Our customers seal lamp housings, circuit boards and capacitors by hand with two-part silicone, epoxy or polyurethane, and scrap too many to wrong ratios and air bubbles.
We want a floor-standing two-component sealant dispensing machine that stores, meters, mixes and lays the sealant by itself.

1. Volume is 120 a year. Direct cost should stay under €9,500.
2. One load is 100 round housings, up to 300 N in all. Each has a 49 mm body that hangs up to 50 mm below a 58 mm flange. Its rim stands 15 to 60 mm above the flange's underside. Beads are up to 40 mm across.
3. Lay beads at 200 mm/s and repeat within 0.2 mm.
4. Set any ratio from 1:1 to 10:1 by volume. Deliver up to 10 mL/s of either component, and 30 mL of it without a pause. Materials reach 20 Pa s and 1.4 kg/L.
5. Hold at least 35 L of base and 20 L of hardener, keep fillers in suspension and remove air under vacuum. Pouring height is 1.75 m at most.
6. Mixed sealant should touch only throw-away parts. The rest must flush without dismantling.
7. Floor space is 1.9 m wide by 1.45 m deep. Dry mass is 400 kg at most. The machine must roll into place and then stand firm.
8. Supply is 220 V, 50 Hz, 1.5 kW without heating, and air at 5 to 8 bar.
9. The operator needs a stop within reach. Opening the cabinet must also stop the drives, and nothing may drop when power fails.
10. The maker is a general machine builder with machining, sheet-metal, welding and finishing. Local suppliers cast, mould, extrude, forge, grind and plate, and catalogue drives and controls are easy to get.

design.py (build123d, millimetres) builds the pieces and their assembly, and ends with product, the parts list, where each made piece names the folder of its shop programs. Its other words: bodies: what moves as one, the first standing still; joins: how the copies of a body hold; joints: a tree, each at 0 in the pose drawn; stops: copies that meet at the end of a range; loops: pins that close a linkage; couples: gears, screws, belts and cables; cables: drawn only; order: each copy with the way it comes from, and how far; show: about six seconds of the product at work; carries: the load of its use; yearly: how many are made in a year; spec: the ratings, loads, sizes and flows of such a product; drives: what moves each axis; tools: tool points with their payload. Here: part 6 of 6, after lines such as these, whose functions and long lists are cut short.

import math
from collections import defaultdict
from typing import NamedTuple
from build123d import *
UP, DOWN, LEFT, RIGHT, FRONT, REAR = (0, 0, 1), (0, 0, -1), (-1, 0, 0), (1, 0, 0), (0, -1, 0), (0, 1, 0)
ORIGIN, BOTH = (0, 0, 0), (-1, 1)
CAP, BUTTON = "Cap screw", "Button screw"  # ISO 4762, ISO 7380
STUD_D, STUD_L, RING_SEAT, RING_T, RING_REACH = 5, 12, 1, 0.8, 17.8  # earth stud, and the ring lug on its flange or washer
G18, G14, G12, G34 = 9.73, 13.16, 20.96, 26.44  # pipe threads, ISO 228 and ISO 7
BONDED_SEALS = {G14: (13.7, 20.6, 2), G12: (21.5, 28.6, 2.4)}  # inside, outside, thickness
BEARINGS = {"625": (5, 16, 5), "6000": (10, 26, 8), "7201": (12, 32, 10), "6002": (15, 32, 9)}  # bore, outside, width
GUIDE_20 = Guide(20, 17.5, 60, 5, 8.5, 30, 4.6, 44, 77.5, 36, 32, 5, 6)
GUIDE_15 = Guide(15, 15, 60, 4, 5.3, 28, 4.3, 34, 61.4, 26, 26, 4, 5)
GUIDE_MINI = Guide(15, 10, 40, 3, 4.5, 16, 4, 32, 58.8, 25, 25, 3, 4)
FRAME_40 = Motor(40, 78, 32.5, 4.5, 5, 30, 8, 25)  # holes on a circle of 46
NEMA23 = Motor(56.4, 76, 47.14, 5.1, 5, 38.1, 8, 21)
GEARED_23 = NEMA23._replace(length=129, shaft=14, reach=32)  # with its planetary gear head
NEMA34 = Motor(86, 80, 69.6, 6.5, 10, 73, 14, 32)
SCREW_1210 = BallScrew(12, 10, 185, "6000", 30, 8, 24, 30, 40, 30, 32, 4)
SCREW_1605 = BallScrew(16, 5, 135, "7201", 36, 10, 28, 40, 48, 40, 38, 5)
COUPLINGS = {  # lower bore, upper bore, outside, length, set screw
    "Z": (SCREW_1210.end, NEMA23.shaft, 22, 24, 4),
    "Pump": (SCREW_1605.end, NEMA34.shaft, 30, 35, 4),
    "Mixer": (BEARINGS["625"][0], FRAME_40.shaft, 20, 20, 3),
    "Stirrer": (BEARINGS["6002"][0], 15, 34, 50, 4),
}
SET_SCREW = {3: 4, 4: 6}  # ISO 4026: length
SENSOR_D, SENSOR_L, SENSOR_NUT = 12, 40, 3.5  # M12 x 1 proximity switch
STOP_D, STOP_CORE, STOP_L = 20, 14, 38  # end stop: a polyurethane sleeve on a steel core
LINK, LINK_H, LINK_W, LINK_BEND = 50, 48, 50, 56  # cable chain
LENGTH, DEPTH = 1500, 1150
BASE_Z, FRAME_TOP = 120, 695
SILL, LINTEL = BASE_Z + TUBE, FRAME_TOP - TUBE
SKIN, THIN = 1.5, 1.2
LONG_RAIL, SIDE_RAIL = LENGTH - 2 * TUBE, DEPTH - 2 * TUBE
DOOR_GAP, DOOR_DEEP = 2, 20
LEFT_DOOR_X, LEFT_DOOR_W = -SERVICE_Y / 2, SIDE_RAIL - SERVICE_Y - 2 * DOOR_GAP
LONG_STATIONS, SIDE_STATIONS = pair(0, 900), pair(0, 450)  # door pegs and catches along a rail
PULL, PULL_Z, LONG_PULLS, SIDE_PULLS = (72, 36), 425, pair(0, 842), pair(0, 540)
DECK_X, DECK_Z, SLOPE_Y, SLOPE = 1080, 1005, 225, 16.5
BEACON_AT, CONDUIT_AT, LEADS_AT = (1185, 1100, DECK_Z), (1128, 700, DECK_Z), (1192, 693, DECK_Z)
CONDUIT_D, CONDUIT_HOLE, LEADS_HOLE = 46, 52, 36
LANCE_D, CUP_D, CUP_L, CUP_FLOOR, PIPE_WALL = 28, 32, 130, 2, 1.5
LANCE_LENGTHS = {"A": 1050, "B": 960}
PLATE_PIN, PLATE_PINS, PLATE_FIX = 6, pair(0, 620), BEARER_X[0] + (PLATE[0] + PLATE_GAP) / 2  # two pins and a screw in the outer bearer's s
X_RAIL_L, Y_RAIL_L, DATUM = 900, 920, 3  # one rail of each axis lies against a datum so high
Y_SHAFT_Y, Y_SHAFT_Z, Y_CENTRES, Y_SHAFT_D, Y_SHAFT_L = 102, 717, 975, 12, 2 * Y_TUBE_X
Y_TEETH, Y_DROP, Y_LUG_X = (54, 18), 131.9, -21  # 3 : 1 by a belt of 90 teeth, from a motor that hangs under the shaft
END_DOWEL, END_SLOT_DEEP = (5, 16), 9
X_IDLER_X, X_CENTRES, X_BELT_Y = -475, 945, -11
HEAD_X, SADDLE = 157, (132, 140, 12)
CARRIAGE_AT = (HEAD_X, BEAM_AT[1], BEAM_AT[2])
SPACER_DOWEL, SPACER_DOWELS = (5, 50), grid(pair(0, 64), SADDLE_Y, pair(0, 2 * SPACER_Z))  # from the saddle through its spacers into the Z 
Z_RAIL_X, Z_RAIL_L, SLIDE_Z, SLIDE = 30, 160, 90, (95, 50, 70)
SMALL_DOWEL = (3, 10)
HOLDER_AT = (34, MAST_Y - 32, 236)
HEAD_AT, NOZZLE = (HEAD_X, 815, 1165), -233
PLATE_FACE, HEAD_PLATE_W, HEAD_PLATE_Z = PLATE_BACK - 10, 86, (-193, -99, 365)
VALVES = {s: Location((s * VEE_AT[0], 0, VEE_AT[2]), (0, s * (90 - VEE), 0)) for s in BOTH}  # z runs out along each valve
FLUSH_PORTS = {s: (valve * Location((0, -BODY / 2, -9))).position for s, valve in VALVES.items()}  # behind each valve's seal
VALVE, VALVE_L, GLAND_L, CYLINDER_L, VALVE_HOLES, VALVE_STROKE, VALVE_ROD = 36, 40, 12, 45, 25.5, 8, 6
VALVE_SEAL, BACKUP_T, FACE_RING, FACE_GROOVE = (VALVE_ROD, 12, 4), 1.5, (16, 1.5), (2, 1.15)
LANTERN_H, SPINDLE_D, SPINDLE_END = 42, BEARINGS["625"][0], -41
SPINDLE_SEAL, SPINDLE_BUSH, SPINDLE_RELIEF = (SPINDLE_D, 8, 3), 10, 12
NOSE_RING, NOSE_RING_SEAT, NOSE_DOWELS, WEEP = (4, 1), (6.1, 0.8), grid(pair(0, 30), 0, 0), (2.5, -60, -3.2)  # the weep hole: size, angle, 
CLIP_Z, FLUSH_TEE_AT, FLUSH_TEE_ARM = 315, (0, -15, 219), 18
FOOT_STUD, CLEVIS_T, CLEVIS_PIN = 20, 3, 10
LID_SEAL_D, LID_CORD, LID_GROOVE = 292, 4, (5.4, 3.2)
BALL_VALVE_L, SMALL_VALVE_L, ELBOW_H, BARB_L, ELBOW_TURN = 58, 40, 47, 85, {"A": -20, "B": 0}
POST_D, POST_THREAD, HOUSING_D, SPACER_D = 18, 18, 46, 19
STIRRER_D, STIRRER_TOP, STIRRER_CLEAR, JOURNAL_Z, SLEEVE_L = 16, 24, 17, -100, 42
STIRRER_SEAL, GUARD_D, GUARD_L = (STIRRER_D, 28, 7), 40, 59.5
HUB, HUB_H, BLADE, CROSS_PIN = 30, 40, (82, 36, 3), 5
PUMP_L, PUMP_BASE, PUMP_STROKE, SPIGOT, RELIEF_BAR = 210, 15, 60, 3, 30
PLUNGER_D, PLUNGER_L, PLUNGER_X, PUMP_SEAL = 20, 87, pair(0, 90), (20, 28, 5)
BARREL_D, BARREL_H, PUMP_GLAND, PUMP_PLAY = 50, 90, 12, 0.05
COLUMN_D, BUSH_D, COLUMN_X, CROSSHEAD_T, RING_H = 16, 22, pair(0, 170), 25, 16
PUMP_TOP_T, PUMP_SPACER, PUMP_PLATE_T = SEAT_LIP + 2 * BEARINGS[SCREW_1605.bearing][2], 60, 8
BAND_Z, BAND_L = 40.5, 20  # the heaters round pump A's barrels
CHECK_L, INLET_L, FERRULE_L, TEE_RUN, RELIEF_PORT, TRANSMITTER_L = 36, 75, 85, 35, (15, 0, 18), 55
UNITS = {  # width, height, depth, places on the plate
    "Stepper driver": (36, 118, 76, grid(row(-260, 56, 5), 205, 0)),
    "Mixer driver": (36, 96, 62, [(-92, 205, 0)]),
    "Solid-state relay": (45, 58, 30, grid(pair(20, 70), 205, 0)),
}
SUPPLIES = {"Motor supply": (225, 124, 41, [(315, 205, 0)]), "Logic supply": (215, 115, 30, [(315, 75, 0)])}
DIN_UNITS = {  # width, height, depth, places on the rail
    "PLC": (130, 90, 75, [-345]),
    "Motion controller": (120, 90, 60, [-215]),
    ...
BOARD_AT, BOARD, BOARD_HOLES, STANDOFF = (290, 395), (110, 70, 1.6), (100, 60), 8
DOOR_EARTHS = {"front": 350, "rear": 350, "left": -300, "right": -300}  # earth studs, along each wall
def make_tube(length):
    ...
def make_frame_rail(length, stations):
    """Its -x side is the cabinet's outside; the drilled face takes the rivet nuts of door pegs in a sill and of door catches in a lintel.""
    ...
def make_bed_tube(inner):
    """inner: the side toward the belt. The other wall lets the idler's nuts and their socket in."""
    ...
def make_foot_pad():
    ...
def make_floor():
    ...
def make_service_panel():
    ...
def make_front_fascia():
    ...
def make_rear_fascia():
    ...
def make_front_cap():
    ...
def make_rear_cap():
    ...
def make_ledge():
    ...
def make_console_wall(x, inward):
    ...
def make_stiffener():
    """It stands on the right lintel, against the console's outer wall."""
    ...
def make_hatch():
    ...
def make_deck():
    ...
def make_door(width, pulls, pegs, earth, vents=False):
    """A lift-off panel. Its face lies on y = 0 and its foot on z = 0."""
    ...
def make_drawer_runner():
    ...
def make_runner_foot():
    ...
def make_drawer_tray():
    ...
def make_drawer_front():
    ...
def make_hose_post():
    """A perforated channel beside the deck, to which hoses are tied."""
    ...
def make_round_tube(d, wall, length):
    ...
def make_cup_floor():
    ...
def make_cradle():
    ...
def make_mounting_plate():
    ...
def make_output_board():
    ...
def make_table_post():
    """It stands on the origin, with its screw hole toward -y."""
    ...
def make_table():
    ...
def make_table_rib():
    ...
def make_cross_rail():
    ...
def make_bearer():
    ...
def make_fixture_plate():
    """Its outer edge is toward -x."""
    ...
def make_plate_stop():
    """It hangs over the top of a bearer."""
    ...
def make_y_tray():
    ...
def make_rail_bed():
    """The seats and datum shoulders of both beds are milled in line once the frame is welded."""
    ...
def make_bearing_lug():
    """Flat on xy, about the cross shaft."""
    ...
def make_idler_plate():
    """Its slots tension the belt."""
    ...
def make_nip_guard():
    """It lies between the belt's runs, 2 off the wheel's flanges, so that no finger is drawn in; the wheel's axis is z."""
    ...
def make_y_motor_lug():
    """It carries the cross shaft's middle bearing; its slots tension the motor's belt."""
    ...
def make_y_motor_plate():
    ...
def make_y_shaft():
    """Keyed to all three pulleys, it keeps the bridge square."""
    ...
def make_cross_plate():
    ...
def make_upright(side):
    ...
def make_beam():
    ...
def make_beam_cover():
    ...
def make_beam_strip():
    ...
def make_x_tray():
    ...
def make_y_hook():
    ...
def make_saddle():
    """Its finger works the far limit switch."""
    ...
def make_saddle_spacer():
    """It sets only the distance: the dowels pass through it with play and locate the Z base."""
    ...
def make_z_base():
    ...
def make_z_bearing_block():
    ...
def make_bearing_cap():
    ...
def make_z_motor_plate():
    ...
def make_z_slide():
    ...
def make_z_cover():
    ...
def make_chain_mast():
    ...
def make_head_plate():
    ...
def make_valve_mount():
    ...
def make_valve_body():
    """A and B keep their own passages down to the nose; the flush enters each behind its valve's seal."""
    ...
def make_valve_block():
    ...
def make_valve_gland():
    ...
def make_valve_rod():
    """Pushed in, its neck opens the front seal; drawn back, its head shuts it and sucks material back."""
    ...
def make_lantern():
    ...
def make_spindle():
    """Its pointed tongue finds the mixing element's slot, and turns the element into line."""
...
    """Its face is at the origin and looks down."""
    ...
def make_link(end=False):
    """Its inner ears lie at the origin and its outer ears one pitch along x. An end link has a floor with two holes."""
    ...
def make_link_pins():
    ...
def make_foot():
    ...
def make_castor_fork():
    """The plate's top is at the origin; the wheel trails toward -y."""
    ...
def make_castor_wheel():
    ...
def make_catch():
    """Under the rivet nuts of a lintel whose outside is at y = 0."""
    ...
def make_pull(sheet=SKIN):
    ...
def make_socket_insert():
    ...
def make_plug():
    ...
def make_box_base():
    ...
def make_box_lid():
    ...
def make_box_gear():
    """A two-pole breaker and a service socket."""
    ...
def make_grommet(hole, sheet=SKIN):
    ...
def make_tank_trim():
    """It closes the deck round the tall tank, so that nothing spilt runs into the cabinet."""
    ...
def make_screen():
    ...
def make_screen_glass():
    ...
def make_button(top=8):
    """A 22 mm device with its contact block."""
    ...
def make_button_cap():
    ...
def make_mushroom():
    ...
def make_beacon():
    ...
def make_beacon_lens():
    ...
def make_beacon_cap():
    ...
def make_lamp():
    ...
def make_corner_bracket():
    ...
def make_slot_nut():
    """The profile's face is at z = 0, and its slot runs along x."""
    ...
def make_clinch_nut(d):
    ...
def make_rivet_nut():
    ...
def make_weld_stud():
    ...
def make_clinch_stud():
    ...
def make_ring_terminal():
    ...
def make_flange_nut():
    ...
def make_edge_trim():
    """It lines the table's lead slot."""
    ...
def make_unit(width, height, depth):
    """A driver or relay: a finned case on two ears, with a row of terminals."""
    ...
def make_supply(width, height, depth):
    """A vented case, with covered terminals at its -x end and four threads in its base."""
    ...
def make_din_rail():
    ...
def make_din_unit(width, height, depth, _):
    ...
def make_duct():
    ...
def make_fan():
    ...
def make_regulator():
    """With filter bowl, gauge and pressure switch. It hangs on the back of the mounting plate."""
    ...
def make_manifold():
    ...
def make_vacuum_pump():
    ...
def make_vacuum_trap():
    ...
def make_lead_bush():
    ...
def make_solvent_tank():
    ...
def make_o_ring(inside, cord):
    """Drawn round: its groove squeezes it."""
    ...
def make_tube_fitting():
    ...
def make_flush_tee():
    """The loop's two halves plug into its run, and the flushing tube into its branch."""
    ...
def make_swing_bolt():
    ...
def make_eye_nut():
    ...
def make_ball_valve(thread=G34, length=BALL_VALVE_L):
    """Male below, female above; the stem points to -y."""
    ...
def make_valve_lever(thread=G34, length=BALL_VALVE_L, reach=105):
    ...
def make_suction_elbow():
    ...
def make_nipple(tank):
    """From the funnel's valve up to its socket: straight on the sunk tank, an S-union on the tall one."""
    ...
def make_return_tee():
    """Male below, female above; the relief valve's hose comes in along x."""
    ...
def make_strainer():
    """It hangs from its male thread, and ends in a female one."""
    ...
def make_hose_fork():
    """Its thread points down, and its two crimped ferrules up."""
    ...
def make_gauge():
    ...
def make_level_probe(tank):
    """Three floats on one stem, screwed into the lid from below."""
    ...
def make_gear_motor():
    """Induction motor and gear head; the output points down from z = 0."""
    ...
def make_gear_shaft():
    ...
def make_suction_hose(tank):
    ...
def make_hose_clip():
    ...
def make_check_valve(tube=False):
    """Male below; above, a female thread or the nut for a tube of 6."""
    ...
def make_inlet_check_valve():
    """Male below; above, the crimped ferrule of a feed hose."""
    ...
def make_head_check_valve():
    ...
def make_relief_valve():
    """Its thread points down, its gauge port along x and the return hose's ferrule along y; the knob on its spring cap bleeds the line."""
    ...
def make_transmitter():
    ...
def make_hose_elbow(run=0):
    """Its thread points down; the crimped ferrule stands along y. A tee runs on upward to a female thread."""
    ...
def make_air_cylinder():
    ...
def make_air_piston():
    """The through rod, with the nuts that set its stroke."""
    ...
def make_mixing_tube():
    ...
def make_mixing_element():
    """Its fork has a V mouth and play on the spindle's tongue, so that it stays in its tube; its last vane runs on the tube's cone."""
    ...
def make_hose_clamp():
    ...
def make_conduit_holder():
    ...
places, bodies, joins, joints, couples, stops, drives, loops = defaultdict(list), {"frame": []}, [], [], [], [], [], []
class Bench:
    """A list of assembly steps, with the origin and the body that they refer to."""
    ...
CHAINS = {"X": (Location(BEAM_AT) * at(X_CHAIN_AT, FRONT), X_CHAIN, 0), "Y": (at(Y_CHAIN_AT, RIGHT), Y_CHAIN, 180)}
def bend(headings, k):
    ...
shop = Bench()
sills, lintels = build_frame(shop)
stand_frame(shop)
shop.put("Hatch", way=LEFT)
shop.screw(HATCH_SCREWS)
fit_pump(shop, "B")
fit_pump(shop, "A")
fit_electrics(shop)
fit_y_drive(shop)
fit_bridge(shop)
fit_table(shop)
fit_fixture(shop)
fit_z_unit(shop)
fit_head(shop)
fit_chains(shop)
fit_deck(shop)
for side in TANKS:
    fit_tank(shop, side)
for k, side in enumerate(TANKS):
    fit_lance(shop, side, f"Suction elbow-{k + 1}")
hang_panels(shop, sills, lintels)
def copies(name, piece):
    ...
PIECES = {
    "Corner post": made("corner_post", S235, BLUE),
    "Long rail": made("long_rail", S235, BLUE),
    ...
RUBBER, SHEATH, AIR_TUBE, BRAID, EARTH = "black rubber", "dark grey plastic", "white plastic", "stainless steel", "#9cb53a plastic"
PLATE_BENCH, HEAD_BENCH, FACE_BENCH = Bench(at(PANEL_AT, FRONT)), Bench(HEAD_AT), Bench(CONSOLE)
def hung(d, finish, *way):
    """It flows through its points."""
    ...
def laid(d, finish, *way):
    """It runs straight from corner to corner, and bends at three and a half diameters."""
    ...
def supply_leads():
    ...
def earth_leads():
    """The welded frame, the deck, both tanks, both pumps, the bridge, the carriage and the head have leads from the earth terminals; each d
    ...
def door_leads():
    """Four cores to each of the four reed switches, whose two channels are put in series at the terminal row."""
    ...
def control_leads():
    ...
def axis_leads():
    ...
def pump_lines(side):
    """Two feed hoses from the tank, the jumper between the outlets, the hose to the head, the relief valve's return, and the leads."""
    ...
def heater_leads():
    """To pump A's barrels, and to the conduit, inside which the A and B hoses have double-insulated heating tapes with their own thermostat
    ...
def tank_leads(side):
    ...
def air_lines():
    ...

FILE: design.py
def head_lines():
    # The A and B hoses, the four cylinder tubes and the flushing tube run on unbroken inside the conduit and the sleeves, where they aren't drawn
    x, y, z = Bench(CARRIAGE_AT).point(HOLDER_AT)
    lines = [hung(CONDUIT_D, RUBBER, (*CONDUIT_AT[:2], DECK_Z - 12), (*CONDUIT_AT[:2], 1060), (1112, 700, 1230), (1037, 702, 1389), (900, 730, 1432), "x", (480, 965, 1296), (x + 60, y, z), (x - 10, y, z))]
    tee = HEAD_BENCH.to(FLUSH_TEE_AT)
    for s in BOTH:
        port = (VALVES[s] * Location((0, -VALVE / 2, VALVE_L / 2))).position
        ferrule, clip = HEAD_BENCH.point(port + Vector(0, -16, FERRULE_L)), HEAD_BENCH.point((25 * s, PLATE_FACE - 14, CLIP_Z))
        sweep_up = [(x + along_x, y + 10 * s, z + up) for along_x, up in ((25, 0), (-45, 0), (-100, 70))]  # out of the conduit in a bend that doesn't kink the hose
        lines.append(laid(20, RUBBER, "x", *sweep_up, (clip[0] - 20, y, 1600 - 8 * s), "z", (*clip[:2], 1600 - 8 * s), (*clip[:2], 1420), (*ferrule[:2], ferrule[2] + 65), ferrule))
        sleeve = (HEAD_X + 76 * s, 840, 1376)
        lines.append(hung(16, RUBBER, "x", (x - 10, y, z + 8 * s), (x - 45, y - 10, z + 30), (HEAD_X + 20 * s - 40, 1000, 1500), "z", (HEAD_X - 20 + 86 * s, 915, 1592 - 8 * s), (HEAD_X + 74 * s, 858, 1505), sleeve))
        for along_z in (9, CYLINDER_L - 9):
            fitting = HEAD_BENCH.to(VALVES[s]).point((0, -VALVE / 2 - 14, VALVE_L + GLAND_L + along_z))
            lines.append(hung(4, AIR_TUBE, "z", sleeve, (sleeve[0] + 4 * s, 825, 1340), (fitting[0], fitting[1] - 22, fitting[2] + 40), (fitting[0], fitting[1] - 16, fitting[2] + 4), fitting))
        check = HEAD_BENCH.point(FLUSH_PORTS[s] - Vector(0, CHECK_L, 0))
        loop = [(check[0] + 4 * s, check[1] - 16, check[2]), (HEAD_X + 58 * s, 722, check[2]), (HEAD_X + 120 * s, 728, 1200), (HEAD_X + 152 * s, 770, 1260), (HEAD_X + 100 * s, 790, 1352)]
        lines.append(hung(6, RUBBER, "z", check, *loop, *[tee.point((u * s, 0, 0)) for u in (FLUSH_TEE_ARM + 10, 6)]))
    return [*lines, hung(8, RUBBER, "x", (x - 10, y, z), (x - 40, y - 5, z + 30), (HEAD_X + 13, 1000, 1520), "z", (HEAD_X + 13, 905, 1578), (HEAD_X + 8, 835, 1510), tee.point((0, 0, 2 * FLUSH_TEE_ARM)), tee.point((0, 0, 6)))]


# Rails: 230 V 16 A from the inlet through the breaker to the terminal row, whose fuses feed each branch; each mains lead has an earth core.
#   48 V 12.5 A from the motor supply, behind the two contactors; 24 V 14.6 A from the logic supply.
# X, Y and Z steppers (1.4, 2.5 and 2.8 A) and both pump steppers (5 A): one 5.6 A driver each on 48 V, four-core leads (axis_leads, pump_lines).
#   The motion controller pulses the gantry's drivers, and the PLC those of the pumps. The steppers run open loop, without encoders.
# Z brake, 24 V 0.3 A: an output of the output board, on two further cores of the Z motor's lead. The Z driver's ready output switches it,
#   so that the brake lifts only while the motor carries current.
# Mixer, 24 V 5.2 A, 8 A at most: the brushless driver, one lead with phases and Hall signals through both chains.
# Stirrers, heaters and vacuum pump, 230 V: channels of the two solid-state relays (tank_leads, heater_leads, air_lines).
#   The PLC keeps the vacuum pump off while dispensing, so that the machine stays within 1.5 kW without heating.
# Limit switches of X (2), Y and Z: motion controller inputs. Pump switches, pressure transmitters, level probes, pressure switch, pedal and five push buttons: PLC inputs.
# Stop button and door switches, two channels each: the safety relay's inputs (control_leads, door_leads). It drops both contactors, whose poles are in series and whose
#   mirror contacts it watches. They cut the motor supply, both solid-state relays, the mixer's driver and the output board: every drive stops, the brake holds,
#   and the solenoid valves spring back and shut the head. The relay stays off until the reset button is pressed and let go.
#   Its signal contact goes to the PLC and the motion controller, which end the program and clear their outputs: after a reset nothing moves until homing is started.
# Solenoid valves (A, B, purge air, solvent pot) and the beacon, lit while the drives are live: the output board. Fan, work lamp and safety relay: the logic supply. Touch screen: the PLC.
cables = [*supply_leads(), *earth_leads(), *door_leads(), *control_leads(), *axis_leads(), *pump_lines("A"), *pump_lines("B"), *heater_leads(), *tank_leads("A"), *tank_leads("B"), *air_lines(), *head_lines()]


def chain_pose(axis, travel):
    """The links of the lower run leave their tray one by one: two pitches of travel roll the bend on by a link. Two links are left to close the loop."""
    _, headings, last = CHAINS[axis]
    rolled = (headings + [last] * len(headings))[round(abs(travel) / (2 * LINK)):]
    return {f"{axis.lower()} link {k + 1}": bend(rolled, k) - bend(headings, k) for k in range(len(headings)) if k not in (8, 12)}


def lay_bead():
    approach = [(100, -100), (200, -200), (200, -300)]
    bead = [(300, -300), (400, -300), (500, -300), (500, -400), (500, -500), (400, -500), (300, -500), (200, -500), (200, -400), (200, -300)]
    moves = [{"x": x, "y": y, "z": 10 * k, "pump A": 8 * k, "pump B": 3 * k} for k, (x, y) in enumerate(approach, 1)]
    moves.append({"z": -40, "valve A": VALVE_STROKE, "valve B": VALVE_STROKE, "mixer": 720})
    moves += [{"x": x, "y": y, "pump A": 24 - 5 * k, "pump B": 9 - 2 * k, "mixer": 720 * (k + 1)} for k, (x, y) in enumerate(bead, 1)]
    moves.append({"z": 10, "valve A": 0, "valve B": 0})
    for k, move in enumerate(moves, 1):
        move.update({"stirrer A": 110 * k, "stirrer B": 110 * k}, **({**chain_pose("X", move["x"]), **chain_pose("Y", move["y"])} if "x" in move else {}))
    return [{"move": move, "seconds": 0.4 if "x" in move else 0.7, "steady": True} for move in moves]


if __name__ == "__main__":
    assembly = Compound(children=[
        *copies("Corner post", make_tube(FRAME_TOP - BASE_Z)),  # Corner post
        *copies("Long rail", make_frame_rail(LONG_RAIL, LONG_STATIONS)),  # Long rail
        *copies("Side rail", make_frame_rail(SIDE_RAIL, SIDE_STATIONS)),  # Side rail
        *copies("Cross tube", make_tube(SIDE_RAIL)),  # Cross tube
        *copies("Service post", make_tube(LINTEL - SILL)),  # Service post
        *copies("Left bed tube", make_bed_tube(RIGHT)),  # Left bed tube
        *copies("Right bed tube", make_bed_tube(LEFT)),  # Right bed tube
        *copies("Foot pad", make_foot_pad()),  # Foot pad
        *copies("Floor", make_floor()),  # Floor
        *copies("Service panel", make_service_panel()),  # Service panel
        *copies("Tank cradle", make_cradle()),  # Tank cradle
        *copies("Rail bed", make_rail_bed()),  # Rail bed
        *copies("Bearing lug", make_bearing_lug()),  # Bearing lug
        *copies("Y motor lug", make_y_motor_lug()),  # Y motor lug
        *copies("Table post", make_table_post()),  # Table post
        *copies("Runner foot", make_runner_foot()),  # Runner foot
        *copies("Drawer runner", make_drawer_runner()),  # Drawer runner
        *copies("Console inner wall", make_console_wall(DECK_X, RIGHT)),  # Console inner wall
        *copies("Console outer wall", make_console_wall(LENGTH, LEFT)),  # Console outer wall
        *copies("Wall stiffener", make_stiffener()),  # Wall stiffener
        *copies("Ledge", make_ledge()),  # Ledge
        *copies("Front cap", make_front_cap()),  # Front cap
        *copies("Rear cap", make_rear_cap()),  # Rear cap
        *copies("Front fascia", make_front_fascia()),  # Front fascia
        *copies("Rear fascia", make_rear_fascia()),  # Rear fascia
        *copies("Lance cup", make_round_tube(CUP_D, PIPE_WALL, CUP_L)),  # Lance cup
        *copies("Cup floor", make_cup_floor()),  # Cup floor
        *copies("Hatch", make_hatch()),  # Hatch
        *copies("Deck", make_deck()),  # Deck
        *copies("Hose post", make_hose_post()),  # Hose post
        *copies("Front door", make_door(LONG_RAIL - 2 * DOOR_GAP, LONG_PULLS, LONG_STATIONS, DOOR_EARTHS["front"])),  # Front door
        *copies("Rear door", make_door(LONG_RAIL - 2 * DOOR_GAP, LONG_PULLS, LONG_STATIONS, DOOR_EARTHS["rear"], vents=True)),  # Rear door
        *copies("Left door", make_door(LEFT_DOOR_W, SIDE_PULLS, [x - LEFT_DOOR_X for x in SIDE_STATIONS], DOOR_EARTHS["left"] - LEFT_DOOR_X)),  # Left door
        *copies("Right door", make_door(SIDE_RAIL - 2 * DOOR_GAP, SIDE_PULLS, SIDE_STATIONS, DOOR_EARTHS["right"])),  # Right door
        *copies("Drawer front", make_drawer_front()),  # Drawer front
        *copies("Drawer tray", make_drawer_tray()),  # Drawer tray
        *copies("Mounting plate", make_mounting_plate()),  # Mounting plate
        *copies("Output board", make_output_board()),  # Output board
        *copies("Table", make_table()),  # Table
        *copies("Table rib", make_table_rib()),  # Table rib
        *copies("Cross rail", make_cross_rail()),  # Cross rail
        *copies("Bearer", make_bearer()),  # Bearer
        *copies("Fixture plate", make_fixture_plate()),  # Fixture plate
        *copies("Plate stop", make_plate_stop()),  # Plate stop
        *copies("Y chain tray", make_y_tray()),  # Y chain tray
        *copies("Idler plate", make_idler_plate()),  # Idler plate
        *copies("Nip guard", make_nip_guard()),  # Nip guard
        *copies("Y shaft", make_y_shaft()),  # Y shaft
        *copies("Y motor plate", make_y_motor_plate()),  # Y motor plate
        *copies("Cross plate", make_cross_plate()),  # Cross plate
        *copies("Left upright", make_upright(-1)),  # Left upright
        *copies("Right upright", make_upright(1)),  # Right upright
        *copies("Beam", make_beam()),  # Beam
        *copies("Beam cover", make_beam_cover()),  # Beam cover
        *copies("Beam strip", make_beam_strip()),  # Beam strip
        *copies("X chain tray", make_x_tray()),  # X chain tray
        *copies("Y chain hook", make_y_hook()),  # Y chain hook
        *copies("Saddle", make_saddle()),  # Saddle
        *copies("Saddle spacer", make_saddle_spacer()),  # Saddle spacer
        *copies("Z base", make_z_base()),  # Z base
        *copies("Z bearing block", make_z_bearing_block()),  # Z bearing block
        *copies("Bearing cap", make_bearing_cap()),  # Bearing cap
        *copies("Z motor plate", make_z_motor_plate()),  # Z motor plate
        *copies("Z slide", make_z_slide()),  # Z slide
        *copies("Z cover", make_z_cover()),  # Z cover
        *copies("Chain mast", make_chain_mast()),  # Chain mast
        *copies("Head plate", make_head_plate()),  # Head plate
        *copies("Valve mount", make_valve_mount()),  # Valve mount
        *copies("Valve body", make_valve_body()),  # Valve body
        *copies("Valve block", make_valve_block()),  # Valve block
        *copies("Valve gland", make_valve_gland()),  # Valve gland
        *copies("Valve rod", make_valve_rod()),  # Valve rod
        *copies("Lantern", make_lantern()),  # Lantern
        *copies("Mixer spindle", make_spindle()),  # Mixer spindle
        *copies("Valve nose", make_nose()),  # Valve nose
        *copies("Mixer sleeve", make_mixer_sleeve()),  # Mixer sleeve
        *copies("Tank shell A", make_tank_shell("A")),  # Tank shell A
        *copies("Tank shell B", make_tank_shell("B")),  # Tank shell B
        *copies("Tank floor", make_tank_floor()),  # Tank floor
        *copies("Tank flange", make_tank_flange()),  # Tank flange
        *copies("Tank foot", make_tank_foot()),  # Tank foot
        *copies("Pipe socket", make_socket()),  # Pipe socket
        *copies("Clevis", make_clevis()),  # Clevis
        *copies("Lid A", make_lid("A")),  # Lid A
        *copies("Lid B", make_lid("B")),  # Lid B
        *copies("Stand post", make_stand_post()),  # Stand post
        *copies("Stand plate", make_stand_plate()),  # Stand plate
        *copies("Stirrer housing", make_stirrer_housing()),  # Stirrer housing
        *copies("Stirrer shaft A", make_stirrer_shaft("A")),  # Stirrer shaft A
        *copies("Stirrer shaft B", make_stirrer_shaft("B")),  # Stirrer shaft B
        *copies("Coupling guard", make_coupling_guard()),  # Coupling guard
        *copies("Bearing spacer", make_round_tube(SPACER_D, PIPE_WALL, SLEEVE_L)),  # Bearing spacer
        *copies("Blade hub", make_blade_hub()),  # Blade hub
        *copies("Blade", make_blade()),  # Blade
        *copies("Funnel", make_funnel()),  # Funnel
        *copies("Lance A", make_round_tube(LANCE_D, PIPE_WALL, LANCE_LENGTHS["A"])),  # Lance A
        *copies("Lance B", make_round_tube(LANCE_D, PIPE_WALL, LANCE_LENGTHS["B"])),  # Lance B
        *copies("Pump base", make_pump_base()),  # Pump base
        *copies("Pump barrel", make_pump_barrel()),  # Pump barrel
        *copies("Pump gland", make_pump_gland()),  # Pump gland
        *copies("Plunger", make_plunger()),  # Plunger
        *copies("Pump column", make_pump_column()),  # Pump column
        *copies("Crosshead", make_crosshead()),  # Crosshead
        *copies("Pump top plate", make_pump_top()),  # Pump top plate
        *copies("Pump motor plate", make_pump_motor_plate()),  # Pump motor plate
        *copies("Levelling foot", make_foot()),  # Levelling foot
        *copies("Castor fork", make_castor_fork()),  # Castor fork
        *copies("Castor wheel", make_castor_wheel()),  # Castor wheel
        *copies("Magnetic catch", make_catch()),  # Magnetic catch
        *copies("Switching catch", make_catch()),  # Switching catch
        *copies("Drawer catch", make_catch()),  # Drawer catch
        *copies("Door pull", make_pull()),  # Door pull
        *copies("Clinch nut M3", make_clinch_nut(3)),  # Clinch nut M3
        *copies("Clinch nut M4", make_clinch_nut(4)),  # Clinch nut M4
        *copies("Clinch nut M5", make_clinch_nut(5)),  # Clinch nut M5
        *copies("Rivet nut", make_rivet_nut()),  # Rivet nut
        *copies("Clinch stud", make_clinch_stud()),  # Clinch stud
        *copies("Washer M5", make_ring(5.3, 10, RING_SEAT)),  # Washer M5
        *copies("Weld stud", make_weld_stud()),  # Weld stud
        *copies("Ring terminal", make_ring_terminal()),  # Ring terminal
        *copies("Flange nut", make_flange_nut()),  # Flange nut
        *copies("Edge trim", make_edge_trim()),  # Edge trim
        *copies("Nut M4", make_nut(4)),  # Nut M4
        *copies("Standoff", make_ring(3, 4.2, STANDOFF)),  # Standoff
        *copies("Set screw M3", make_set_screw(3, SET_SCREW[3])),  # Set screw M3
        *copies("Set screw M4", make_set_screw(4, SET_SCREW[4])),  # Set screw M4
        *copies("Nut M5", make_nut(5)),  # Nut M5
        *copies("Nut M6", make_nut(6)),  # Nut M6
        *copies("Nut M8", make_nut(8)),  # Nut M8
        *copies("Nut M16", make_nut(16)),  # Nut M16
        *copies("Washer M8", make_ring(8.4, 16, 1.6)),  # Washer M8
        *copies("Washer M16", make_ring(17, 30, 3)),  # Washer M16
        *copies("Dowel 3x10", make_dowel(*SMALL_DOWEL)),  # Dowel 3x10
        *copies("Dowel 5x16", make_dowel(*END_DOWEL)),  # Dowel 5x16
        *copies("Dowel 5x50", make_dowel(*SPACER_DOWEL)),  # Dowel 5x50
        *copies("Key 3x3x12", make_key(SCREW_1605.end)),  # Key 3x3x12
        *copies("Key 4x4x25", make_key(Y_SHAFT_D)),  # Key 4x4x25
        *copies("Key 5x5x16", make_key(BEARINGS["6002"][0])),  # Key 5x5x16
        *copies("Plate pin", make_ring(3.6, PLATE_PIN, 12)),  # Plate pin
        *copies("Cross pin", make_ring(3, CROSS_PIN, HUB)),  # Cross pin
        *copies("Clevis pin", make_ring(6, CLEVIS_PIN, 20)),  # Clevis pin
        *copies("Lock nut M10", make_nut(10, 16, 8)),  # Lock nut M10
        *copies("Lock nut M12", make_nut(12, 17, 8)),  # Lock nut M12
        *copies("Switch nut", make_nut(SENSOR_D, 17, SENSOR_NUT)),  # Switch nut
        *copies("Panel nut", make_nut(22, 27, 5)),  # Panel nut
        *copies("Slot nut", make_slot_nut()),  # Slot nut
        *copies("Corner bracket", make_corner_bracket()),  # Corner bracket
        *copies("Motor spacer", make_ring(6.4, 12, PUMP_SPACER)),  # Motor spacer
        *copies("Stop sleeve", make_ring(STOP_CORE, STOP_D, STOP_L)),  # Stop sleeve

        *copies("Stop core", make_ring(8.4, STOP_CORE, STOP_L)),  # Stop core
        *copies("Stop ring", make_ring(COLUMN_D - 0.5, 26, RING_H)),  # Stop ring
        *copies("Column bush", make_ring(COLUMN_D + 0.04, BUSH_D + 0.05, CROSSHEAD_T)),  # Column bush
        *copies("Spindle bush", make_ring(SPINDLE_D + 0.04, SPINDLE_BUSH + 0.04, 10)),  # Spindle bush
        *copies("Plunger seal", make_lip_seal(*PUMP_SEAL)),  # Plunger seal
        *copies("Valve seal", make_lip_seal(*VALVE_SEAL)),  # Valve seal
        *copies("Back-up ring", make_ring(VALVE_ROD + 0.1, VALVE_SEAL[1] - 0.04, BACKUP_T)),  # Back-up ring
        *copies("Spindle seal", make_spindle_seal()),  # Spindle seal
        *copies("Small bonded seal", make_ring(*BONDED_SEALS[G14])),  # Small bonded seal
        *copies("Large bonded seal", make_ring(*BONDED_SEALS[G12])),  # Large bonded seal
        *copies("Tank trim", make_tank_trim()),  # Tank trim
        *copies("Stirrer seal", make_lip_seal(*STIRRER_SEAL)),  # Stirrer seal
        *copies("Lid seal", make_o_ring(LID_SEAL_D - LID_CORD, LID_CORD)),  # Lid seal
        *copies("Valve O-ring", make_o_ring(*FACE_RING)),  # Valve O-ring
        *copies("Nose O-ring", make_o_ring(*NOSE_RING)),  # Nose O-ring
        *copies("Y rail", make_rail(GUIDE_20, Y_RAIL_L)),  # Y rail
        *copies("Y runner", make_runner(GUIDE_20)),  # Y runner
        *copies("X rail", make_rail(GUIDE_15, X_RAIL_L)),  # X rail
        *copies("X runner", make_runner(GUIDE_15)),  # X runner
        *copies("Z rail", make_rail(GUIDE_MINI, Z_RAIL_L)),  # Z rail
        *copies("Z runner", make_runner(GUIDE_MINI)),  # Z runner
        *copies("Y motor", make_motor(NEMA34)),  # Y motor
        *copies("Y motor shaft", make_motor_shaft(NEMA34)),  # Y motor shaft
        *copies("X motor", make_motor(GEARED_23)),  # X motor
        *copies("X motor shaft", make_motor_shaft(GEARED_23)),  # X motor shaft
        *copies("Z motor", make_motor(NEMA23, brake=42)),  # Z motor
        *copies("Z motor shaft", make_motor_shaft(NEMA23)),  # Z motor shaft
        *copies("Pump motor", make_motor(NEMA34)),  # Pump motor
        *copies("Pump motor shaft", make_motor_shaft(NEMA34)),  # Pump motor shaft
        *copies("Mixer motor", make_motor(FRAME_40)),  # Mixer motor
        *copies("Mixer motor shaft", make_motor_shaft(FRAME_40)),  # Mixer motor shaft
        *copies("Stirrer motor", make_gear_motor()),  # Stirrer motor
        *copies("Stirrer motor shaft", make_gear_shaft()),  # Stirrer motor shaft
        *copies("Z coupling", make_coupling(*COUPLINGS["Z"])),  # Z coupling
        *copies("Pump coupling", make_coupling(*COUPLINGS["Pump"])),  # Pump coupling
        *copies("Stirrer coupling", make_coupling(*COUPLINGS["Stirrer"])),  # Stirrer coupling
        *copies("Mixer coupling", make_coupling(*COUPLINGS["Mixer"])),  # Mixer coupling
        *copies("Pulley 14", make_pulley(GEARED_23.shaft)),  # Pulley 14
        *copies("Pulley 12", make_pulley(Y_SHAFT_D)),  # Pulley 12
        *copies("Shaft pulley", make_pulley(Y_SHAFT_D, Y_TEETH[0])),  # Shaft pulley
        *copies("Motor pulley", make_pulley(NEMA34.shaft, Y_TEETH[1])),  # Motor pulley
        *copies("Idler", make_idler()),  # Idler
        *copies("Idler sleeve", make_idler_sleeve()),  # Idler sleeve
        *copies("X belt", make_belt(X_CENTRES)),  # X belt
        *copies("Y belt", make_belt(Y_CENTRES)),  # Y belt
        *copies("Y motor belt", make_belt(Y_DROP, Y_TEETH[::-1])),  # Y motor belt
        *copies("Belt clamp", make_belt_clamp()),  # Belt clamp
        *copies("Flange bearing", make_flange_unit()),  # Flange bearing
        *copies("Flange bearing insert", make_flange_insert()),  # Flange bearing insert
        *copies("Z ball screw", make_ball_screw(SCREW_1210)),  # Z ball screw
        *copies("Z ball nut", make_ball_nut(SCREW_1210)),  # Z ball nut
        *copies("Pump ball screw", make_ball_screw(SCREW_1605)),  # Pump ball screw
        *copies("Pump ball nut", make_ball_nut(SCREW_1605)),  # Pump ball nut
        *copies("Proximity switch", make_sensor()),  # Proximity switch
        *copies("Chain link", make_link()),  # Chain link
        *copies("Chain end", make_link(end=True)),  # Chain end
        *copies("Chain pins", make_link_pins()),  # Chain pins
        *copies("Conduit holder", make_conduit_holder()),  # Conduit holder
        *copies("Hose clamp", make_hose_clamp()),  # Hose clamp
        *copies("Conduit grommet", make_grommet(CONDUIT_HOLE)),  # Conduit grommet
        *copies("Lead grommet", make_grommet(LEADS_HOLE)),  # Lead grommet
        *copies("Floor grommet", make_grommet(LEADS_HOLE, THIN)),  # Floor grommet
        *copies("Work lamp", make_lamp()),  # Work lamp
        *copies("Touch screen", make_screen()),  # Touch screen
        *copies("Screen glass", make_screen_glass()),  # Screen glass
        *copies("Stop button", make_button()),  # Stop button
        *copies("Stop mushroom", make_mushroom()),  # Stop mushroom
        *copies("Push button", make_button()),  # Push button
        *copies("Green button cap", make_button_cap()),  # Green button cap
        *copies("Amber button cap", make_button_cap()),  # Amber button cap
        *copies("Black button cap", make_button_cap()),  # Black button cap
        *copies("Beacon", make_beacon()),  # Beacon
        *copies("Beacon lens", make_beacon_lens()),  # Beacon lens
        *copies("Beacon cap", make_beacon_cap()),  # Beacon cap
        *copies("Breaker box", make_box_base()),  # Breaker box
        *copies("Breaker and socket", make_box_gear()),  # Breaker and socket
        *copies("Breaker box lid", make_box_lid()),  # Breaker box lid
        *copies("Mains socket", make_socket_insert()),  # Mains socket
        *copies("Mains plug", make_plug()),  # Mains plug
        *copies("Pedal socket", make_socket_insert()),  # Pedal socket
        *copies("Pedal plug", make_plug()),  # Pedal plug
        *copies("DIN rail", make_din_rail()),  # DIN rail
        *copies("Wiring duct", make_duct()),  # Wiring duct
        *copies("Stepper driver", make_unit(*UNITS["Stepper driver"][:3])),  # Stepper driver
        *copies("Mixer driver", make_unit(*UNITS["Mixer driver"][:3])),  # Mixer driver
        *copies("Solid-state relay", make_unit(*UNITS["Solid-state relay"][:3])),  # Solid-state relay
        *copies("Motor supply", make_supply(*SUPPLIES["Motor supply"][:3])),  # Motor supply
        *copies("Logic supply", make_supply(*SUPPLIES["Logic supply"][:3])),  # Logic supply
        *copies("PLC", make_din_unit(*DIN_UNITS["PLC"])),  # PLC
        *copies("Motion controller", make_din_unit(*DIN_UNITS["Motion controller"])),  # Motion controller
        *copies("Safety relay", make_din_unit(*DIN_UNITS["Safety relay"])),  # Safety relay
        *copies("Contactor", make_din_unit(*DIN_UNITS["Contactor"])),  # Contactor
        *copies("Terminal row", make_din_unit(*DIN_UNITS["Terminal row"])),  # Terminal row
        *copies("Fan", make_fan()),  # Fan
        *copies("Air regulator", make_regulator()),  # Air regulator
        *copies("Valve manifold", make_manifold()),  # Valve manifold
        *copies("Vacuum pump", make_vacuum_pump()),  # Vacuum pump
        *copies("Vacuum trap", make_vacuum_trap()),  # Vacuum trap
        *copies("Lead bush", make_lead_bush()),  # Lead bush
        *copies("Solvent tank", make_solvent_tank()),  # Solvent tank
        *copies("Tank heater", make_ring(60, 200, 3)),  # Tank heater
        *copies("Pump heater", make_ring(BARREL_D + 0.1, BARREL_D + 4, BAND_L)),  # Pump heater
        *copies("Swing bolt", make_swing_bolt()),  # Swing bolt
        *copies("Eye nut", make_eye_nut()),  # Eye nut
        *copies("Ball valve", make_ball_valve()),  # Ball valve
        *copies("Valve lever", make_valve_lever()),  # Valve lever
        *copies("Vacuum valve", make_ball_valve(G14, SMALL_VALVE_L)),  # Vacuum valve
        *copies("Vacuum lever", make_valve_lever(G14, SMALL_VALVE_L, 42)),  # Vacuum lever
        *copies("Tube fitting", make_tube_fitting()),  # Tube fitting
        *copies("Flush tee", make_flush_tee()),  # Flush tee
        *copies("Suction elbow", make_suction_elbow()),  # Suction elbow
        *copies("Funnel nipple A", make_nipple("A")),  # Funnel nipple A
        *copies("Funnel nipple B", make_nipple("B")),  # Funnel nipple B
        *copies("Return tee", make_return_tee()),  # Return tee
        *copies("Strainer", make_strainer()),  # Strainer
        *copies("Hose fork", make_hose_fork()),  # Hose fork
        *copies("Vacuum gauge", make_gauge()),  # Vacuum gauge
        *copies("Level probe A", make_level_probe("A")),  # Level probe A
        *copies("Level probe B", make_level_probe("B")),  # Level probe B
        *copies("Suction hose A", make_suction_hose("A")),  # Suction hose A
        *copies("Suction hose B", make_suction_hose("B")),  # Suction hose B
        *copies("Hose clip", make_hose_clip()),  # Hose clip
        *copies("Inlet check valve", make_inlet_check_valve()),  # Inlet check valve
        *copies("Outlet check valve", make_check_valve()),  # Outlet check valve
        *copies("Flush check valve", make_check_valve(tube=True)),  # Flush check valve
        *copies("Head check valve", make_head_check_valve()),  # Head check valve
        *copies("Relief valve", make_relief_valve()),  # Relief valve
        *copies("Pressure transmitter", make_transmitter()),  # Pressure transmitter
        *copies("Hose elbow", make_hose_elbow()),  # Hose elbow
        *copies("Hose tee", make_hose_elbow(TEE_RUN)),  # Hose tee
        *copies("Air cylinder", make_air_cylinder()),  # Air cylinder
        *copies("Air piston", make_air_piston()),  # Air piston
        *copies("Mixing tube", make_mixing_tube()),  # Mixing tube
        *copies("Mixing element", make_mixing_element()),  # Mixing element
        *copies("Bearing 625 inner ring", make_bearing_inner("625")),  # Bearing 625 inner ring
        *copies("Bearing 625 outer ring", make_bearing_outer("625")),  # Bearing 625 outer ring
        *copies("Bearing 6000 inner ring", make_bearing_inner("6000")),  # Bearing 6000 inner ring
        *copies("Bearing 6000 outer ring", make_bearing_outer("6000")),  # Bearing 6000 outer ring
        *copies("Bearing 7201 inner ring", make_bearing_inner("7201")),  # Bearing 7201 inner ring
        *copies("Bearing 7201 outer ring", make_bearing_outer("7201")),  # Bearing 7201 outer ring
        *copies("Bearing 6002 inner ring", make_bearing_inner("6002")),  # Bearing 6002 inner ring
        *copies("Bearing 6002 outer ring", make_bearing_outer("6002")),  # Bearing 6002 outer ring
        *copies("Button screw M3x8", make_screw(BUTTON, 3, 8)),  # Button screw M3x8
        *copies("Button screw M4x8", make_screw(BUTTON, 4, 8)),  # Button screw M4x8
        *copies("Button screw M4x10", make_screw(BUTTON, 4, 10)),  # Button screw M4x10
        *copies("Button screw M5x8", make_screw(BUTTON, 5, 8)),  # Button screw M5x8
        *copies("Cap screw M3x6", make_screw(CAP, 3, 6)),  # Cap screw M3x6
        *copies("Cap screw M3x8", make_screw(CAP, 3, 8)),  # Cap screw M3x8
        *copies("Cap screw M3x12", make_screw(CAP, 3, 12)),  # Cap screw M3x12
        *copies("Cap screw M3x20", make_screw(CAP, 3, 20)),  # Cap screw M3x20
        *copies("Cap screw M4x5", make_screw(CAP, 4, 5)),  # Cap screw M4x5
        *copies("Cap screw M4x8", make_screw(CAP, 4, 8)),  # Cap screw M4x8
        *copies("Cap screw M4x12", make_screw(CAP, 4, 12)),  # Cap screw M4x12
        *copies("Cap screw M4x16", make_screw(CAP, 4, 16)),  # Cap screw M4x16
        *copies("Cap screw M4x20", make_screw(CAP, 4, 20)),  # Cap screw M4x20
        *copies("Cap screw M4x25", make_screw(CAP, 4, 25)),  # Cap screw M4x25
        *copies("Cap screw M4x45", make_screw(CAP, 4, 45)),  # Cap screw M4x45
        *copies("Cap screw M4x55", make_screw(CAP, 4, 55)),  # Cap screw M4x55
        *copies("Cap screw M4x65", make_screw(CAP, 4, 65)),  # Cap screw M4x65
        *copies("Cap screw M5x10", make_screw(CAP, 5, 10)),  # Cap screw M5x10
        *copies("Cap screw M5x16", make_screw(CAP, 5, 16)),  # Cap screw M5x16
        *copies("Cap screw M5x20", make_screw(CAP, 5, 20)),  # Cap screw M5x20
        *copies("Cap screw M5x25", make_screw(CAP, 5, 25)),  # Cap screw M5x25
        *copies("Cap screw M5x35", make_screw(CAP, 5, 35)),  # Cap screw M5x35
        *copies("Cap screw M5x50", make_screw(CAP, 5, 50)),  # Cap screw M5x50
        *copies("Cap screw M5x55", make_screw(CAP, 5, 55)),  # Cap screw M5x55
        *copies("Cap screw M6x10", make_screw(CAP, 6, 10)),  # Cap screw M6x10
        *copies("Cap screw M6x12", make_screw(CAP, 6, 12)),  # Cap screw M6x12
        *copies("Cap screw M6x16", make_screw(CAP, 6, 16)),  # Cap screw M6x16
        *copies("Cap screw M6x20", make_screw(CAP, 6, 20)),  # Cap screw M6x20
        *copies("Cap screw M6x25", make_screw(CAP, 6, 25)),  # Cap screw M6x25
        *copies("Cap screw M6x90", make_screw(CAP, 6, 90)),  # Cap screw M6x90
        *copies("Cap screw M8x16", make_screw(CAP, 8, 16)),  # Cap screw M8x16
        *copies("Cap screw M8x25", make_screw(CAP, 8, 25)),  # Cap screw M8x25
        *copies("Cap screw M8x30", make_screw(CAP, 8, 30)),  # Cap screw M8x30
        *copies("Cap screw M8x45", make_screw(CAP, 8, 45)),  # Cap screw M8x45
        *copies("Cap screw M8x50", make_screw(CAP, 8, 50)),  # Cap screw M8x50
        *copies("Cap screw M8x110", make_screw(CAP, 8, 110)),  # Cap screw M8x110
    ])

product = {
    "name": "Two-component sealant dispensing machine",
    "yearly": 120,
    "pieces": PIECES,
    "bodies": bodies,
    "joins": joins,
    "joints": joints,
    "stops": stops,
    "loops": loops,
    "couples": couples,
    "drives": drives,
    "tools": [{"on": "Mixing tube-1", "at": [HEAD_AT[0], HEAD_AT[1], HEAD_AT[2] + NOZZLE], "payload_kg": 2}],
    "cables": cables,
    "order": shop.steps,
    "carries": [{"on": ["Fixture plate-1", "Fixture plate-2"], "newtons": 300}],
    "show": lay_bead(),
    "spec": {
        "grams": 310000,
        "volts": 220,
        "watts": 1500,
        "hot": {f"{place} heater-{k}": 80 for place in ("Tank", "Pump") for k in (1, 2)},
        "loads": [{"in": "Pump barrel-1", "bar": RELIEF_BAR}, {"in": "Valve block-1", "bar": RELIEF_BAR}],
        "flows": [
            {"of": "silicone sealant", "bar": 20, "in": HEAD_BENCH.to(VALVES[s]).point((0, -7, VALVE_L / 2)), "out": HEAD_BENCH.point((0, 0, NOZZLE + 2)), "open": {f"valve {side}": VALVE_STROKE}, "shut": {f"valve {side}": 0}, "bore": 1.2}
            for s, side in zip(BOTH, "AB")
        ],
    },
}
